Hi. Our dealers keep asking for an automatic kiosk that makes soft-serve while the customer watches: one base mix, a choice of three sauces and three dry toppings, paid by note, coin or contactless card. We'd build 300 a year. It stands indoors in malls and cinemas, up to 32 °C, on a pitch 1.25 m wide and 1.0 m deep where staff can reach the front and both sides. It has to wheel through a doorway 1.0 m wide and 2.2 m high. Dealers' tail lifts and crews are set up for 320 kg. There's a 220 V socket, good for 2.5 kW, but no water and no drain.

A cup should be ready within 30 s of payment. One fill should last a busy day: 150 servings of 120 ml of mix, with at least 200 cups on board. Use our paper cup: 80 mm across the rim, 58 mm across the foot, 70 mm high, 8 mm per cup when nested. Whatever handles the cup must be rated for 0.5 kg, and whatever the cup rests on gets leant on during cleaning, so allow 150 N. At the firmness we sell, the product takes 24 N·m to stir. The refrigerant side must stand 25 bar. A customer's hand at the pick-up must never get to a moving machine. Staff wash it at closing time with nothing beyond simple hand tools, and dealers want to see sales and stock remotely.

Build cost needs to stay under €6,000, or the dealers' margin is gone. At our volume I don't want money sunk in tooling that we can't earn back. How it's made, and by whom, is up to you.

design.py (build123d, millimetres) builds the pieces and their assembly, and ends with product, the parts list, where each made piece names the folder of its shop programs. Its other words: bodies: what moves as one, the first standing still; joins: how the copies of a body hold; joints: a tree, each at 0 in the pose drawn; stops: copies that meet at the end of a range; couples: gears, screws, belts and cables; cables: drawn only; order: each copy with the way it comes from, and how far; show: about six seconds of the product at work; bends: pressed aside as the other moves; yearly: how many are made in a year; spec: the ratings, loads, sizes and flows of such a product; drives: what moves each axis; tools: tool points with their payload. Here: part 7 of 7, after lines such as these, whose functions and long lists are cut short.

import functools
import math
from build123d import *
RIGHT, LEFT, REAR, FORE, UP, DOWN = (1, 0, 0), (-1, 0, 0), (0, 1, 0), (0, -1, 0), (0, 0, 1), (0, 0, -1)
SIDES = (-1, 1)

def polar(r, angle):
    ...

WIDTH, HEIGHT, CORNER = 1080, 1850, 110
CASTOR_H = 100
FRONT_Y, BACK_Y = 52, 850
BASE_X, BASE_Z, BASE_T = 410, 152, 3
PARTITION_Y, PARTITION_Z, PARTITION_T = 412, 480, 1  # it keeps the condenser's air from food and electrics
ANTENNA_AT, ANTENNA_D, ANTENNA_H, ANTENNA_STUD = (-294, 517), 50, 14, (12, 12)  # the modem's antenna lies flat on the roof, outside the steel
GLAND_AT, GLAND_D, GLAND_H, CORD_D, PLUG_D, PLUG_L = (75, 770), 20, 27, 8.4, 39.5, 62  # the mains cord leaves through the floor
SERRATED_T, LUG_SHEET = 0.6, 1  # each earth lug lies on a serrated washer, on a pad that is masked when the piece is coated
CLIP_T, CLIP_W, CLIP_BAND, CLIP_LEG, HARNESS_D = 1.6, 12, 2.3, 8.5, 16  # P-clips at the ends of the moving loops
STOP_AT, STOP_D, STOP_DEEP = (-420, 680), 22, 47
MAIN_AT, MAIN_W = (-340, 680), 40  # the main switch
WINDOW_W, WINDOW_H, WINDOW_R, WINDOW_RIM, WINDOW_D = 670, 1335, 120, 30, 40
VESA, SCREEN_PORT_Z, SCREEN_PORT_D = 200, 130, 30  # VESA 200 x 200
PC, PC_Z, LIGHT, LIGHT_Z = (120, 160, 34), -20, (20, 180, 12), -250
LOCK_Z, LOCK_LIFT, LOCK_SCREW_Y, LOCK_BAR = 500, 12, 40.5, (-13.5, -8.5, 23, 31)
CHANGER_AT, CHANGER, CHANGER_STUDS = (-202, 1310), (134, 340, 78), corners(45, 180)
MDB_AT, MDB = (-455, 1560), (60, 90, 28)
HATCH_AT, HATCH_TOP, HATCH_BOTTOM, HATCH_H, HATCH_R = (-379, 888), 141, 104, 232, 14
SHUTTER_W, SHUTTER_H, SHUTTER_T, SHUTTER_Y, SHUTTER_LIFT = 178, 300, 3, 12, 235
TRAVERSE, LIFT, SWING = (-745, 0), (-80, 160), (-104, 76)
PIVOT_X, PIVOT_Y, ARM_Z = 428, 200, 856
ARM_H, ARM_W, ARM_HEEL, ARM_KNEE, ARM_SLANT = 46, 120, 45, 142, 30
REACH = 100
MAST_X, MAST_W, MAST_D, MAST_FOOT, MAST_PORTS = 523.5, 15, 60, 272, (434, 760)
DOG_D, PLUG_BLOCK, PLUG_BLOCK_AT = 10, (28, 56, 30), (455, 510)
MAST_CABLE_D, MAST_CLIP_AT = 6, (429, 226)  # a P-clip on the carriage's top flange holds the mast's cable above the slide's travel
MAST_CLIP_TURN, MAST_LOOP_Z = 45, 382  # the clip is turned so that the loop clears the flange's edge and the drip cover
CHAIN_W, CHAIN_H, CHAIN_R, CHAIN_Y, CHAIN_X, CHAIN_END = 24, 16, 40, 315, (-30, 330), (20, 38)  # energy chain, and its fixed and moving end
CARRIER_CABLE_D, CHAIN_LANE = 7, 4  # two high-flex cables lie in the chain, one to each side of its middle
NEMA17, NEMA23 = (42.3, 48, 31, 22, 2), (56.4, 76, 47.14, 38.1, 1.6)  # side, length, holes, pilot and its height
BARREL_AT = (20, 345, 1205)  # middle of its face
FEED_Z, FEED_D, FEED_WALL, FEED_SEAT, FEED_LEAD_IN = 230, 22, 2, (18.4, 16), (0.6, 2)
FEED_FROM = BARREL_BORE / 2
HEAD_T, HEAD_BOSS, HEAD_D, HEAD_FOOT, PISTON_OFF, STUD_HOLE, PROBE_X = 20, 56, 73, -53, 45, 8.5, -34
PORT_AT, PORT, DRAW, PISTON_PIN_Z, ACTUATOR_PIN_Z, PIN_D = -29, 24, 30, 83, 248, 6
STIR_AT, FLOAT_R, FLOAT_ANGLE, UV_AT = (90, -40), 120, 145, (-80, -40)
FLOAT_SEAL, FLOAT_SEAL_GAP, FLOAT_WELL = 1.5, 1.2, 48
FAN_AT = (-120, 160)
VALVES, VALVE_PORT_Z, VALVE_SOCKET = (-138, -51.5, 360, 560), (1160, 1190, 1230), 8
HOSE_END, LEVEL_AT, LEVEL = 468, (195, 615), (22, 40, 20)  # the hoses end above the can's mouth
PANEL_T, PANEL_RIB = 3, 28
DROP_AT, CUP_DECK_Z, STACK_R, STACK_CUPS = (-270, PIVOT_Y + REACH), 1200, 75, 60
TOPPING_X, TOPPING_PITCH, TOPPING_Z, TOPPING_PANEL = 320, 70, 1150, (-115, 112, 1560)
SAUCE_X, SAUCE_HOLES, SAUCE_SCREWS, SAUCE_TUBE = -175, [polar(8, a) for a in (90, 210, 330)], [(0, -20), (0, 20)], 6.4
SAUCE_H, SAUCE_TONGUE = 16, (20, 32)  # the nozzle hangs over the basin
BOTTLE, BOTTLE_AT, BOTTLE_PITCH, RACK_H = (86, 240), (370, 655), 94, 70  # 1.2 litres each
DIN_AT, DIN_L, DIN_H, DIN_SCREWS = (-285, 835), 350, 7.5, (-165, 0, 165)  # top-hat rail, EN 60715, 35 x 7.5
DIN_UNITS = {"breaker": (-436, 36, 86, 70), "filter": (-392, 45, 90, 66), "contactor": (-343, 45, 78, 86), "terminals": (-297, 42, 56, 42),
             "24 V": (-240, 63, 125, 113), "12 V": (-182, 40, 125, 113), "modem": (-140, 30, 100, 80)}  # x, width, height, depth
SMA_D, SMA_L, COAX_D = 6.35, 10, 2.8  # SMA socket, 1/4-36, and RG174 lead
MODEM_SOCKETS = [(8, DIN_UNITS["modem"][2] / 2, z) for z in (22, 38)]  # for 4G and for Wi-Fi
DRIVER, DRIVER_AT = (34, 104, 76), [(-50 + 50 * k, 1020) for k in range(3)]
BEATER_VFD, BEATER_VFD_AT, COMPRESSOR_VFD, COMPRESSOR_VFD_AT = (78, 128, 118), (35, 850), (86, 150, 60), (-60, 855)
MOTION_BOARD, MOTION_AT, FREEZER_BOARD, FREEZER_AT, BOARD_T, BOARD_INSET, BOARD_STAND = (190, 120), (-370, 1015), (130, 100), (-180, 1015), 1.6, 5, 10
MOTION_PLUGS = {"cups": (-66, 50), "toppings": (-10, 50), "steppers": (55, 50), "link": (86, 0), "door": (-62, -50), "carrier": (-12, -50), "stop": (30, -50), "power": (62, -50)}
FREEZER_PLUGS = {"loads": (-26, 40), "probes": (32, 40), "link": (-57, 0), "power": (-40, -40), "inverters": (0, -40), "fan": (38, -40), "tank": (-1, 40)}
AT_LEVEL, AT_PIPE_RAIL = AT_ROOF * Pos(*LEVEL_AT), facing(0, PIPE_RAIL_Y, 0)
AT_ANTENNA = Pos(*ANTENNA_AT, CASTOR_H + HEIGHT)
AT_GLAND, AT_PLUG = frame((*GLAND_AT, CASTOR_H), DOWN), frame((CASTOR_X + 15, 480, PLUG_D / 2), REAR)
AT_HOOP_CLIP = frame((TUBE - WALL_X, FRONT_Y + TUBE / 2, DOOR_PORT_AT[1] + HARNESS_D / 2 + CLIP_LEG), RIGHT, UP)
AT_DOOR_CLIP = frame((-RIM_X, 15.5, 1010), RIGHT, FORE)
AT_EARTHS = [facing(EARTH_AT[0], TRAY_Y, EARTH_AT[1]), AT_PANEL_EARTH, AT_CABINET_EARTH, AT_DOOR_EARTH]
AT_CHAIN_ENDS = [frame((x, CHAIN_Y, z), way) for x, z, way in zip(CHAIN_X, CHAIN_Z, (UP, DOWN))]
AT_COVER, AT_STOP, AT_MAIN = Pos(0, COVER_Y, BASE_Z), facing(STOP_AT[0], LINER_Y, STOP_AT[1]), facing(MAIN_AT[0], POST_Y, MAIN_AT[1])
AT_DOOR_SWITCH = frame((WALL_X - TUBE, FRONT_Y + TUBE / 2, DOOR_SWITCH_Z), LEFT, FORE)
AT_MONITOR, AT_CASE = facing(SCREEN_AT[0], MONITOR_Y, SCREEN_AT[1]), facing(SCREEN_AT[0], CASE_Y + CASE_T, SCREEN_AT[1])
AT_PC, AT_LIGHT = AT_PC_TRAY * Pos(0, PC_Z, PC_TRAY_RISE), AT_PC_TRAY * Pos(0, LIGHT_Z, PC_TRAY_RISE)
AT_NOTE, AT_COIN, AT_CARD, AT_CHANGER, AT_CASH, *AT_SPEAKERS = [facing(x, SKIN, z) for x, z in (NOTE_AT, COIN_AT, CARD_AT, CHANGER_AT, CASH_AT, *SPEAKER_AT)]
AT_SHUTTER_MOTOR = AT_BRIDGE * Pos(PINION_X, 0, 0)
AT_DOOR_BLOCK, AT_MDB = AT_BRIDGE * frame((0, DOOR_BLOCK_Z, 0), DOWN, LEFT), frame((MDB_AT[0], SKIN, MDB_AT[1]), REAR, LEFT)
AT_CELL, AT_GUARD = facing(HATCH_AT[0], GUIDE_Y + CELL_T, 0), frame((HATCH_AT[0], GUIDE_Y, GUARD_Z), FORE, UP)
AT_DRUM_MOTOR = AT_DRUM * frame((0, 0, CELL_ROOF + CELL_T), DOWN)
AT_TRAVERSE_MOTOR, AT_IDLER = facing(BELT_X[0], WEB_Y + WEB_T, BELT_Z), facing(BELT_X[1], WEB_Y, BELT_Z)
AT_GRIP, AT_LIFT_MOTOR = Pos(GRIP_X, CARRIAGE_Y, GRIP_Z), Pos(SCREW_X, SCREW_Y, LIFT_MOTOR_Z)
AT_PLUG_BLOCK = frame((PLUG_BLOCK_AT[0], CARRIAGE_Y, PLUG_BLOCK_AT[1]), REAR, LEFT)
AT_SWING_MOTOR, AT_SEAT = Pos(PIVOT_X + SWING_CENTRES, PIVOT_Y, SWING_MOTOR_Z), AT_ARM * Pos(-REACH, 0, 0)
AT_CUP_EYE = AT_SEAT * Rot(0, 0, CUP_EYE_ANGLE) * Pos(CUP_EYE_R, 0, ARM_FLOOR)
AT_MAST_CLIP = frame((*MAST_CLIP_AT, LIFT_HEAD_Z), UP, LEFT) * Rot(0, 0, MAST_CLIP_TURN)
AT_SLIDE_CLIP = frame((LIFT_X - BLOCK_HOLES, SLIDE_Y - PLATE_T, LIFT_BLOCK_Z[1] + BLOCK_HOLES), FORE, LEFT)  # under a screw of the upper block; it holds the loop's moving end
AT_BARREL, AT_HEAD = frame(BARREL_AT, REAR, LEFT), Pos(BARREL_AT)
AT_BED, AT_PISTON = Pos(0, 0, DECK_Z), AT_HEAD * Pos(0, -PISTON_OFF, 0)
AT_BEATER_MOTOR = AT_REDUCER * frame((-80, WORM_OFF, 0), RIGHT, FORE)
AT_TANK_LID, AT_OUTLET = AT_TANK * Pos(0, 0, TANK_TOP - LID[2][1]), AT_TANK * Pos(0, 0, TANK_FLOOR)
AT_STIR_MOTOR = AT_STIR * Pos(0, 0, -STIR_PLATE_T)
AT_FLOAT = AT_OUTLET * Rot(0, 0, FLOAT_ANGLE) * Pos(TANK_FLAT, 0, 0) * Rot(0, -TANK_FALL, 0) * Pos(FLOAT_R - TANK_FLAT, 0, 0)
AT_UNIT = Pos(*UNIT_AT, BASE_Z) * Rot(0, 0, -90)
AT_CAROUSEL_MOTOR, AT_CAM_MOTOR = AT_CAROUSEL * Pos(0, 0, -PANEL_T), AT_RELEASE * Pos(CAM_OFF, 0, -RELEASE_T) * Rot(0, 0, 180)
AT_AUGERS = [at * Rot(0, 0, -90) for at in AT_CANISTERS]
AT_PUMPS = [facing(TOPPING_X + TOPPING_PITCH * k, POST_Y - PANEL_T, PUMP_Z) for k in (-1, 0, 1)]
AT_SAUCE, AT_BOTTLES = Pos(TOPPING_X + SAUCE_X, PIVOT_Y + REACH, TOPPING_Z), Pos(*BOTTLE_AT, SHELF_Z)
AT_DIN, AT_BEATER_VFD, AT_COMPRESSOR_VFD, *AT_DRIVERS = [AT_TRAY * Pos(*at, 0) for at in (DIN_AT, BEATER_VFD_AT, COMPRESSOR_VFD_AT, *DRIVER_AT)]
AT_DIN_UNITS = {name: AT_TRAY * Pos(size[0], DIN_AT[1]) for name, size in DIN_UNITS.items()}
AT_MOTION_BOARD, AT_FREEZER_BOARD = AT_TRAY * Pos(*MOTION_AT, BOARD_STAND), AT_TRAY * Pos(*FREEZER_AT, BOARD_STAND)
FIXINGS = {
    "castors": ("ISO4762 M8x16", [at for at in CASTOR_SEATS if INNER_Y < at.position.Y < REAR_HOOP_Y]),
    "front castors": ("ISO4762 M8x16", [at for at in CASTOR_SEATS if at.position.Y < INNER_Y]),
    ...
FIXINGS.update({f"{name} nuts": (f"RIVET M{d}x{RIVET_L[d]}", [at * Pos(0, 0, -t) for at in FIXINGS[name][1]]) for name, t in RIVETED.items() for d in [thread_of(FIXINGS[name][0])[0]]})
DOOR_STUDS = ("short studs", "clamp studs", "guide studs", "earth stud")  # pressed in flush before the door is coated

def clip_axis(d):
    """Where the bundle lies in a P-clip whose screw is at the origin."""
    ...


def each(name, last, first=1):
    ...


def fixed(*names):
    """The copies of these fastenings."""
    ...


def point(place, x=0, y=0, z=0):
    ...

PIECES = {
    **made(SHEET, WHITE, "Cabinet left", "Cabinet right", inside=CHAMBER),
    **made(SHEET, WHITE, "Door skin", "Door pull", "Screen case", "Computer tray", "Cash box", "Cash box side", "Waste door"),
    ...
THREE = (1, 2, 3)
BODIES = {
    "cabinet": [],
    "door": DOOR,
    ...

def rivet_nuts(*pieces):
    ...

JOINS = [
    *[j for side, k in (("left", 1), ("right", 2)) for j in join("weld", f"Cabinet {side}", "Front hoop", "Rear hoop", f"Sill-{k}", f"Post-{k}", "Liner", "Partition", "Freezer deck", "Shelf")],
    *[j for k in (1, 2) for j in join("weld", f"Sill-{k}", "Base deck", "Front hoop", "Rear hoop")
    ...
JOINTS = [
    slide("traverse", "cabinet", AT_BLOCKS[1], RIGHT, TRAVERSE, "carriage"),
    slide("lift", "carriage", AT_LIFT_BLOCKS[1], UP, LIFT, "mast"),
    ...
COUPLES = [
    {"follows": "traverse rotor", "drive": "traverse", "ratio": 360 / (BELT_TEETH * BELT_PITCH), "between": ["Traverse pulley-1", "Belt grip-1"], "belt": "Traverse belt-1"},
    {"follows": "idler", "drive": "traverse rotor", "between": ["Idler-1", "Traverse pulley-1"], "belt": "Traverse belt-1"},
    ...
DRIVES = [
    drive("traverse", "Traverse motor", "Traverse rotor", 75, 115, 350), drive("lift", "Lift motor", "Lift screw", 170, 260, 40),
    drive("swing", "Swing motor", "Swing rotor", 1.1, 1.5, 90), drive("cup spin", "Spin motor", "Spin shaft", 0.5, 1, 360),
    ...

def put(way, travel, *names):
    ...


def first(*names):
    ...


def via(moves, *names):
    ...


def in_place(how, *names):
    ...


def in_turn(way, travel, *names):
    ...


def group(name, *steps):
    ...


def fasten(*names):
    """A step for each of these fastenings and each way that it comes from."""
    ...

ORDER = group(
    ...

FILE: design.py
    group("door", first("Door skin"), fasten(*DOOR_STUDS), put(REAR, 20, "Door rim", "Door stiffener"), put(FORE, 20, "Window frame", "Door pull"), fasten(*rivet_nuts("Door rim")),
          put(REAR, 60, "Glazing tape"), put(REAR, 60, "Glass"), in_turn(REAR, 30, *[f"@clamp {k}" for k in THREE]), fasten("clamp nuts"),
          in_turn(REAR, 50, *[f"@bead {k}" for k in THREE]), fasten("beads"),
          put(FORE, 10, *each("Glass bush", 4)), put(REAR, 10, *each("Glass bush", 8, 5)), put(FORE, 50, "@screen"), put(REAR, 20, "@computer tray"), fasten("monitor"),
          put(REAR, 20, "Computer", "Light bar"), fasten("computer"),
          put(REAR, 50, "Note acceptor", "Coin acceptor", "Card reader", "Coin changer", "MDB interface", *each("Speaker", 2)), put(REAR, 30, "@cash box"), fasten("unit nuts", "cash nuts"),
          put(FORE, 10, "Hatch bezel"), fasten("bezel", "bezel nuts"), in_turn(REAR, 20, "Serrated washer-4", "Earth lug-4"), fasten("door earth nut"), put(RIGHT, 8, "Harness clip-2"),
          via([(30, 0, 0), (0, 60, 0)], *fixed("door clip")), put(REAR, 50, "@shutter"), fasten("guide nuts"), put(REAR, 40, "@bridge"), fasten("bridge nuts"),
          put(REAR, 60, "@cell"), fasten("cell nuts"),
          via([(-16, 0, 0), (0, 60, 0)], "Lock", "Lock bar"), via([(-20, 0, 0), (0, 100, 0)], *fixed("lock"))),
    via([(0, 0, LOCK_LIFT), (0, -250, 0)], "@door"), put(LEFT, 30, *each("Lower hinge", 4), *each("Upper hinge", 4), *each("Hinge screw", 4)),  # the hinges are welded on before coating, and the door is hung on their pins after it; their screws go in while it stands open
    in_place("wound", "Door seal"),  # off its roll, round the rim of the open door
)["steps"]


def route(start, moves, end):
    """Corners from start to end. Each word sets coordinates to a value, or without one to those of the end."""
    points = [list(start)]
    for word in moves.split():
        points.append(list(points[-1]))
        for move in word.split(","):
            k = "xyz".index(move[0])
            points[-1][k] = float(move[1:]) if move[1:] else end[k]
    return [p for p, before in zip(points, [None, *points]) if p != before]


def leg(body, d, start, moves, end=None):
    """The points of a cable that is tied to one body, with bends of three and a half diameters."""
    points = [Vector(*p) for p in route(start, moves, end)]
    ways = [(b - a).normalized() for a, b in zip(points, points[1:])]
    stops = [(points[0], ways[0])]
    for corner, a, b in zip(points[1:], ways, ways[1:]):
        back = 3.5 * d * math.tan(math.radians(a.get_angle(b) / 2))
        stops += [(corner - a * back, a), (corner + b * back, b)] if back > 0.01 else [(corner, a)]
    return [[body, [round(v, 2) for v in p], [round(v, 4) for v in way]] for p, way in stops + [(points[-1], ways[-1])]]


def cable(d, *legs, finish="black rubber"):
    """Between two legs it hangs in a free loop."""
    return {"d": d, "finish": finish, "through": [stop for body, *way in legs for stop in leg(body, d, *way)]}


def wire(d, start, moves, end, body="cabinet", finish="black rubber"):
    return cable(d, (body, start, moves, end), finish=finish)


def clamp_of(name, side, x=0, y=576):
    """A terminal on top of (1) or under (-1) a unit on the rail."""
    return DIN_UNITS[name][0] + x, y, DIN_AT[1] + side * DIN_UNITS[name][2] / 2


def tail_of(name, k=0):
    return point(FIXINGS[name][1][k], z=10)


def tags_of(place):
    return point(place, -92, 0, -16.5)


MOTION = {name: point(AT_MOTION_BOARD, *at, BOARD_T) for name, at in MOTION_PLUGS.items()}
FREEZER = {name: point(AT_FREEZER_BOARD, *at, BOARD_T) for name, at in FREEZER_PLUGS.items()}
DRIVER_TOP, DRIVER_FOOT = [[point(at, 0, s * DRIVER[1] / 2, 45) for at in AT_DRIVERS] for s in (1, -1)]
HOOP_CLIP, DOOR_CLIP = [point(at, *clip_axis(HARNESS_D)) for at in (AT_HOOP_CLIP, AT_DOOR_CLIP)]
MAST_CLIP_IN, MAST_CLIP_OUT = [point(AT_MAST_CLIP * Pos(0, y), *clip_axis(MAST_CABLE_D)) for y in (-20, 100)]
SLIDE_CLIP = point(AT_SLIDE_CLIP, *clip_axis(MAST_CABLE_D))
TRAY_LUG, PANEL_LUG, CABINET_LUG, DOOR_LUG = [point(at, 19, 0, SERRATED_T + 2.6) for at in AT_EARTHS]
CHAIN_FROM, CHAIN_TO = [point(at, z=CHAIN_H / 2) for at in AT_CHAIN_ENDS]
CHAIN_LOOP = [(x - CHAIN_END[0], y, z) for x, y, z in (CHAIN_FROM, CHAIN_TO)]  # where its free run begins and ends
MOTOR_SPLICE = (78, 470, 690)  # where the leads of lift and swing motor join one cable
HOSE, EARTH = "#e8e4dc plastic", "#9bc53d plastic"


def chain_cable(side, start, moves):
    """A cable through the energy chain to the carriage's plug block, in the front (-1) or the rear (1) lane."""
    lane = side * CHAIN_LANE
    fixed_end, moving_end = [(x, y + lane, z) for x, y, z in CHAIN_LOOP]
    plug = (PLUG_BLOCK_AT[0] - PLUG_BLOCK[0] / 2, 283 + lane, CHAIN_TO[2])
    return cable(CARRIER_CABLE_D, ("cabinet", start, f"{moves} z560 y385 z y x", fixed_end), ("carriage", moving_end, f"x{382 + 2 * side} x{422 + 2 * side},y x", plug))


def door_block(x=0, y=0, z=PLUG_BLOCK[2]):
    return point(AT_DOOR_BLOCK, x, y, z)


def door_loop(d, start, moves, across, up, onward, end, finish="black rubber"):
    """A cable through the two harness clips at the hinge, where it lies so far across and up from their middle."""
    x, y = HOOP_CLIP[0] + across, DOOR_CLIP[1] + up
    return cable(d, ("cabinet", start, f"{moves} y400 x{x},y300,z{HOOP_CLIP[2] + up} y{y} z720"), ("door", (DOOR_CLIP[0] + across, y, 990), onward, end), finish=finish)


# Mains, 220 V, 16 A: plug, cord and gland, main switch, residual-current breaker, filter, terminals; from these the two supplies, the compressor's inverter (5 A)
#   and, through the contactor, the beater's inverter (3 A). Earth: terminals, and from them a wire and a lug each to tray, cabinet, rear panel and door.
# 24 V, 10 A, from its supply: both boards, the MDB interface with changer, note acceptor and card reader (1.5 A, on a cable of their own),
#   and through the contactor the three stepper drivers (traverse 2.8 A, lift and swing 2 A each).
#   Motion board: step and direction; shutter (bridge, limited to 0.7 A), cup spin (0.5 A), drum, carousel, cams, augers (0.6 A each), pumps (0.3 A each), one at a time;
#   the traverse, lift, swing, cup, cam, carousel, drum and shutter sensors and the hatch's two light beams.
#   Freezer board: draw actuator (bridge, 1.5 A), agitator (0.6 A), condenser fan (1 A), barrel, hot gas and tank valves, UV lamp; float switch, two probes, waste level;
#   run signals of the inverters, and the beater's current, which tells how stiff the ice cream is.
# 12 V, 10 A, from its supply: computer, monitor, light bar, coin acceptor and modem (6 A in all). The computer drives the speakers.
#   Two coaxial leads run from the modem's SMA sockets, through the grommets of deck and shelf, to the antenna on the roof.
# Orders: computer, RS232 by the door's plug block to the motion board, and its link to the freezer board. Payment: computer, USB to the MDB interface.
# Network: a slim Ethernet lead runs from the modem, with the door's harness, to the computer.
# Door: of the harness's five leads four end on the door in plugs and the earth in its lug; hook-and-loop ties hold them there, so that the door can travel separately.
# Stop: stop button and door switch lie in series with the contactor's coil and the boards' motor rail, which feeds the UV lamp and the barrel's valve too:
#   the barrel stops freezing when the beater stops, the freezer board reads the rail, and the tank's cooling goes on.
#   The switch under the shutter has one contact in the return of the step signals and one in the 24 V lead that feeds both the drum's and the cup's motor;
#   a core of the door's cable brings that lead back to the motion board for the cup's motor. With the hatch open, carrier, drum and cup can't move.
#   Both plunger switches are closed while the shut door or shutter presses them, and open as it leaves.
#   No axis has a brake or an encoder: the lift's screw and the worm gears hold without current, and the carrier homes before each serving.
CABLES = [
    wire(CORD_D, point(AT_PLUG, z=PLUG_L), f"y600 x200,y{GLAND_AT[1]} x{GLAND_AT[0]} z{CASTOR_H - GLAND_H} z{CASTOR_H + 8} z{BASE_Z} z{PARTITION_Z} z550 x,y570 z y", point(AT_MAIN, z=-45)),
    wire(7, point(AT_MAIN, 0, MAIN_W / 2, -28), "z735 x,y z", clamp_of("breaker", -1)),
    wire(4, clamp_of("breaker", 1), "z910 x z", clamp_of("filter", 1)),
    wire(4, clamp_of("filter", -1), "z755 x z", clamp_of("terminals", -1, -14)),
    wire(4, clamp_of("terminals", 1, -14), "z903 x z", clamp_of("contactor", 1)),
    wire(4, clamp_of("terminals", -1, 14), "z747 x z", clamp_of("24 V", -1)),
    wire(4, clamp_of("terminals", -1), "z735 x z", clamp_of("12 V", -1)),
    wire(6, clamp_of("contactor", -1, y=545), "z715 x z", point(AT_BEATER_VFD, -20, -BEATER_VFD[1] / 2, 55)),
    wire(6, clamp_of("terminals", -1, y=577), "z700 x z", point(AT_COMPRESSOR_VFD, -25, -COMPRESSOR_VFD[1] / 2, 23)),
    wire(3, clamp_of("terminals", -1, -18, 590), "z x-335,y x", TRAY_LUG, finish=EARTH),
    wire(3, PANEL_LUG, "x-440 y x z", clamp_of("terminals", -1, 7, 586), finish=EARTH),
    wire(3, CABINET_LUG, "x-400 y500 x,y z", clamp_of("terminals", -1, -7, 586), finish=EARTH),
    wire(7, point(AT_BEATER_VFD, BEATER_VFD[0] / 2, 20, 70), "x285 z y x", point(AT_BEATER_MOTOR, 0, 100, -120)),
    wire(7, point(AT_COMPRESSOR_VFD, 25, -COMPRESSOR_VFD[1] / 2, 35), "z600 x-143,y540 z430 x,y z", point(AT_UNIT, 20, 120, 205)),
    wire(5, FREEZER["fan"], "y465 z590 x-158,y540 z430 x,y z", point(AT_UNIT, 0, -75, FAN_AT[1] + 42)),
    wire(4, clamp_of("24 V", 1, -15, 550), "z x y", MOTION["power"]),
    wire(4, clamp_of("24 V", 1, 20, 550), "z y", FREEZER["power"]),
    wire(4, clamp_of("24 V", 1, -24, 535), "z923 x z", clamp_of("contactor", 1, 14, 535)),
    wire(4, clamp_of("contactor", 1, y=535), "z942 x,y z", DRIVER_FOOT[0]),
    *[wire(3, (a[0] + 8, *a[1:]), "z946 x z", b) for a, b in zip(DRIVER_FOOT, DRIVER_FOOT[1:])],
    wire(3, clamp_of("12 V", 1, y=545), "z917 x z", clamp_of("modem", 1, y=545)),
    *[wire(COAX_D, point(AT_DIN_UNITS["modem"], x, y + SMA_L, z), f"z{935 + 2 * s} x y z", point(AT_ANTENNA, 0, 2 * s, -ANTENNA_STUD[1])) for s, (x, y, z) in zip(SIDES, MODEM_SOCKETS)],
    wire(4, MOTION["link"], "y555 x y", FREEZER["link"]),
    *[wire(3, MOTION["steppers"], f"y{555 - 4 * k} z1098 x z", (x, y - 4 * k, z)) for k, (x, y, z) in enumerate(DRIVER_TOP)],
    wire(3, FREEZER["inverters"], "y565 z952 x z", point(AT_BEATER_VFD, -10, BEATER_VFD[1] / 2, 35)),
    wire(3, FREEZER["inverters"], "y562 z948 x z", point(AT_COMPRESSOR_VFD, -35, COMPRESSOR_VFD[1] / 2, 38)),
    # Stop circuit
    wire(4, MOTION["stop"], "y500 z740 x,y530 z y", point(AT_STOP, z=-STOP_DEEP)),
    wire(4, point(AT_STOP, 10, 0, -30), "x-385 z584 y404 x z150 y120 z y", point(AT_DOOR_SWITCH, -11, 10, 14)),
    wire(4, point(AT_DOOR_SWITCH, -11, -10, 6), "y130 z150 y402 z576 x y z", clamp_of("contactor", -1, y=562)),
    # Carrier
    wire(6, (DRIVER_FOOT[0][0], 530, DRIVER_FOOT[0][2]), "z540 y400 x z y", point(AT_TRAVERSE_MOTOR, z=-NEMA23[1])),
    wire(4, MOTION["carrier"], "y495 z505 y396 x z y", tail_of("traverse eye")),
    chain_cable(1, MOTION["carrier"], "y470 z740 x70"),  # 7 x 0.25: sensors and cup spin
    chain_cable(-1, MOTOR_SPLICE, ""),  # 8 x 0.34: lift and swing motor
    *[wire(5, (x, 530, z), "z945 y465 z790 x,y,z730 z", MOTOR_SPLICE) for x, _, z in DRIVER_FOOT[1:]],
    cable(CHAIN_H, ("cabinet", CHAIN_FROM, "x", CHAIN_LOOP[0]), ("carriage", CHAIN_LOOP[1], "x", CHAIN_TO), finish="black plastic"),  # the energy chain round those cables

    wire(4, point(AT_PLUG_BLOCK, PLUG_BLOCK[0] / 2, -15, 15), "x424 y250,z470 x385 z y x", point(AT_LIFT_MOTOR, -NEMA17[0] / 2, 0, -38), "carriage"),
    wire(3, point(AT_PLUG_BLOCK, -8, -PLUG_BLOCK[1] / 2, 23), "z y", tail_of("lift eye"), "carriage"),
    cable(MAST_CABLE_D, ("carriage", point(AT_PLUG_BLOCK, 10, PLUG_BLOCK[1] / 2, 16),
                         f"x{MAST_CLIP_IN[0]},z{MAST_CLIP_IN[2]} y{MAST_CLIP_IN[1]} x{MAST_CLIP_OUT[0]},y{MAST_CLIP_OUT[1]} z{MAST_LOOP_Z}"),
          ("mast", (*SLIDE_CLIP[:2], MAST_LOOP_Z), f"z{MAST_PORTS[0] - 4} x525.5,y193 y{PIVOT_Y},z700 z{MAST_PORTS[1] + 2} x503")),
    wire(3, (503, PIVOT_Y, MAST_PORTS[1] + 2), "x z", point(AT_SWING_MOTOR, z=-NEMA17[1]), "mast"),
    wire(2, (503, PIVOT_Y, MAST_PORTS[1] + 2), "x498,y225.5,z768 x425,z817 x,y,z826 z", tail_of("swing eye"), "mast"),
    cable(3, ("mast", (503, PIVOT_Y, MAST_PORTS[1] + 2), "x498,y174.5,z770 x455,z799 x428,y200,z810 z828"),
          ("arm", (PIVOT_X, PIVOT_Y, 878), "z896 x408")),
    wire(3, (408, PIVOT_Y, 896), "x400 x384,y241,z865.3 x354.4,y222.2 z x,y", point(AT_SEAT, 10.35, 6.8, -44), "arm"),
    wire(2, (408, PIVOT_Y, 896), "x404 x370,y250,z874 x y", point(AT_CUP_EYE, 0, -7, 15), "arm"),
    # Cups, toppings, sauces
    wire(4, MOTION["cups"], "y520 x-400 z1150 x-465 y z x", tags_of(AT_CAROUSEL_MOTOR)),
    wire(4, MOTION["cups"], "y524 x-300 z1150 y345 x-80 y x", tags_of(AT_CAM_MOTOR)),
    wire(3, MOTION["cups"], "y512 x-408 z1140 x,y z", tail_of("carousel eye")),
    wire(3, MOTION["cups"], "y516 x-306 z1135 x,y z", tail_of("cam eye")),
    *[wire(3, MOTION["toppings"], f"y{500 + 4 * k} x120 x277,y{526 + 4 * k} z1160 x360,z1180 z1320 x,y z", tags_of(at)) for k, at in enumerate(AT_AUGERS)],
    *[wire(3, MOTION["toppings"], f"y{488 + 4 * k} x120 x294,y{526 + 4 * k} z1350 x270,z1400 z1475 y497 x,y z", point(at, 0, -16, -50)) for k, at in enumerate(AT_PUMPS)],
    *[wire(SAUCE_TUBE, point(AT_BOTTLES, 0, BOTTLE_PITCH * (k - 1), 10), f"z{1730 + 10 * k} x,y365 z1440 y z", point(at, 15, -30, 13), finish=HOSE) for k, at in enumerate(AT_PUMPS)],
    *[wire(SAUCE_TUBE, point(at, -15, -30, 13), f"z{1405 + 10 * k} x,y z", point(AT_SAUCE, *hole, -PANEL_T - SAUCE_H), finish=HOSE) for k, (at, hole) in enumerate(zip(AT_PUMPS, SAUCE_HOLES))],
    # Freezer
    wire(4, FREEZER["loads"], "y520 x-240 z x", (VALVES[0], 520, 1230)),
    wire(3, FREEZER["tank"], "y526 x-233 z x", (VALVES[0], 526, 1200)),
    wire(4, FREEZER["loads"], "y513 x-240 z1290 x-152,y480 y x z", point(AT_PISTON, 0, -32, 135)),
    wire(4, FREEZER["loads"], "y518 x120 x285,y521 z1265 x,y z", point(AT_STIR_MOTOR, -65, 0, -32.25)),
    wire(4, FREEZER["loads"], "y527 x-243 z1300 x-205,z1380 z1700 x,y z", point(AT_TANK_LID, *UV_AT, 25)),
    wire(3, FREEZER["probes"], "y523 x-248 z1295 x,y z", point(AT_FLOAT, z=FLOAT_SEAL_GAP - 16)),
    wire(3, FREEZER["probes"], "y515 x-247 z1215 x-152,y480 y285 x,z y", tail_of("barrel probe")),
    wire(3, FREEZER["probes"], "y470 x z600 y z", point(AT_LEVEL, z=LEVEL[2])),
    # Door
    door_loop(6, clamp_of("12 V", -1, y=520), "z690 x-474,z640", -4.2, 0, "z1775 x z", point(AT_PC, 30, PC[1] / 2, 17)),
    door_loop(7, MOTION["door"], "y510 x-465,z780 z640", 3.9, 0, "z1035 y,z1075 z x", door_block(PLUG_BLOCK[0] / 2, 10, 15)),
    door_loop(4, clamp_of("24 V", -1, y=520), "z700 x-470,z646", -0.7, 5.4, "z1100 y,z1250 z x", point(AT_MDB, MDB[0] / 2, -20, 18)),
    door_loop(3, clamp_of("terminals", -1, 14, 586), "z620 x-470 y470,z634", 1.6, -5.6, "z1060 x,y,z1120 z", DOOR_LUG, EARTH),
    door_loop(4, clamp_of("modem", -1, y=538), "z680 x-474.5,z634.5", -2.4, -5.2, "z1040 x-521,z1100 z1792 x,y z", point(AT_PC, -40, PC[1] / 2, 17)),
    wire(4, door_block(0, PLUG_BLOCK[1] / 2, 24), "z1180 x-410,z1240 z1785 x z", point(AT_PC, 15, PC[1] / 2, 29.5), "door"),
    wire(4, point(AT_MDB, 20, MDB[1] / 2, 20), "z1770 x,y z", point(AT_PC, 0, PC[1] / 2, 10), "door"),
    wire(5, point(AT_MDB, -15, -MDB[1] / 2, 20), "z1495 y60 x-300 z x", point(AT_CHANGER, -CHANGER[0] / 2, 130, -58.5), "door"),
    wire(4, door_block(-PLUG_BLOCK[0] / 2, 0, 11), "x z", point(AT_SHUTTER_MOTOR, -10, 20, -11), "door"),
    *[wire(3, door_block(5, -20), "y80 x,z y", tail_of("shutter eyes", k), "door") for k in (0, 1)],
    *[wire(3, door_block(PLUG_BLOCK[0] / 2, -10, 11), "x-494 y16,z1050 z970 x-510,y5,z930 z x", tail_of("beam left", k), "door") for k in (0, 1)],
    *[wire(3, door_block(-PLUG_BLOCK[0] / 2, 15, 11), "x-269 y15,z1080 z985 x-248,y5,z945 z x", tail_of("beam right", k), "door") for k in (0, 1)],
    wire(3, door_block(-5, -10), "y x z", tail_of("drum eye"), "door"),
    wire(3, door_block(5, -10), "y x z", point(AT_DRUM_MOTOR, -70, 0, -32.25), "door"),
    wire(4, door_block(PLUG_BLOCK[0] / 2, -20, 14), "x-462 x-490,y34,z1060 z690 x,y z", point(AT_GUARD, -11, 10, 12), "door"),
    wire(4, point(AT_CHANGER, -CHANGER[0] / 2, 100, -60), "x y", point(AT_CARD, z=-32), "door"),
    wire(4, point(AT_CHANGER, -CHANGER[0] / 2, 150, -60), "x z", point(AT_NOTE, y=-56), "door"),
    wire(4, point(AT_PC, PC[0] / 2, 60, 17), "x40 z x", point(AT_COIN, 25), "door"),
    wire(3, point(AT_PC, 45, PC[1] / 2, 25), "z1765 x-150 z x y", point(AT_SPEAKERS[1], z=-24), "door"),
    wire(3, point(AT_SPEAKERS[1], -17, 0, -18), "x", point(AT_SPEAKERS[0], 17), "door"),
    wire(5, point(AT_PC, -20, PC[1] / 2, 26), "x,z y", point(AT_MONITOR, y=SCREEN_PORT_Z), "door"),
    wire(3, point(AT_PC, 40, -PC[1] / 2, 7), "z x", point(AT_LIGHT, LIGHT[0] / 2, 60, 7), "door"),
]

HATCH_SWING, TOPPING_SWING = 50, -17  # they bring the cup to the drum's axis, and under the funnel
product = {
    "name": "Soft-serve ice cream vending kiosk",
    "yearly": 300,
    "pieces": PIECES,
    "bodies": BODIES,
    "joins": JOINS,
    "joints": JOINTS,
    "stops": [{"joint": "traverse", "at": at, "between": ["Stop dog-1", f"Buffer-{k + 1}"]} for k, at in enumerate(TRAVERSE)]
    + [{"joint": "swing", "at": at, "between": ["Arm floor-1", "Stop pin-1"]} for at in SWING]
    + [{"joint": "lift", "at": at, "between": [f"Rail block-{k + 3}", f"Stop dog-{k + 2}"]} for k, at in enumerate(LIFT)],
    "couples": COUPLES,
    "drives": DRIVES,
    "tools": [{"on": "Cup seat-1", "at": point(AT_SEAT, z=ARM_H), "payload_kg": 0.5}],
    "bends": [[brush, "Mast-1"] for brush in each("Slot brush", 2)],
    "cables": CABLES,
    "order": ORDER,
    "show": [
        {"move": {"traverse": DROP_AT[0] - PIVOT_X, "swing": -90, "lift": LIFT[1]}, "seconds": 1.3},
        {"move": {"cup release": 360}, "seconds": 0.4},
        {"move": {"traverse": BARREL_AT[0] - PIVOT_X}, "seconds": 0.7},
        {"move": {"draw": DRAW, "lift": 60, "cup spin": 360, "beater": 720, "agitator": 120}, "seconds": 1.2},
        {"move": {"draw": 0}, "seconds": 0.2},
        {"move": {"traverse": TOPPING_X + SAUCE_X - PIVOT_X}, "seconds": 0.4},
        {"move": {"pump 1": 360, "cup spin": 540}, "seconds": 0.4},
        {"move": {"traverse": TOPPING_X + polar(REACH, TOPPING_SWING)[0] - PIVOT_X, "swing": TOPPING_SWING, "lift": 40}, "seconds": 0.6},
        {"move": {"auger 2": -360, "cup spin": 720}, "seconds": 0.5},
        {"move": {"traverse": HATCH_AT[0] + polar(REACH, HATCH_SWING)[0] - PIVOT_X, "lift": LIFT[0], "swing": 0}, "seconds": 1.3},
        {"move": {"swing": HATCH_SWING}, "seconds": 0.5},
        {"move": {"drum": 180}, "seconds": 0.4},
        {"move": {"shutter": SHUTTER_LIFT}, "seconds": 0.7},
    ],
    "spec": {"size": [WIDTH, BACK_Y + WINDOW_D, CASTOR_H + HEIGHT], "grams": 320000, "volts": 220, "watts": 2500,
             "loads": [{"on": "Cup seat-1", "newtons": 150, "way": list(DOWN)}, {"joint": "beater", "newton_metres": 24}, {"in": "Jacket-1", "bar": 25}],
             "flows": [{"of": "ice cream mix", "bar": 1, "in": point(AT_BARREL, 0, FEED_FROM + 20, FEED_Z), "out": point(AT_PISTON, z=HEAD_FOOT - 2), "open": {"draw": DRAW}, "shut": {"draw": 0}, "bore": 8}]},
}
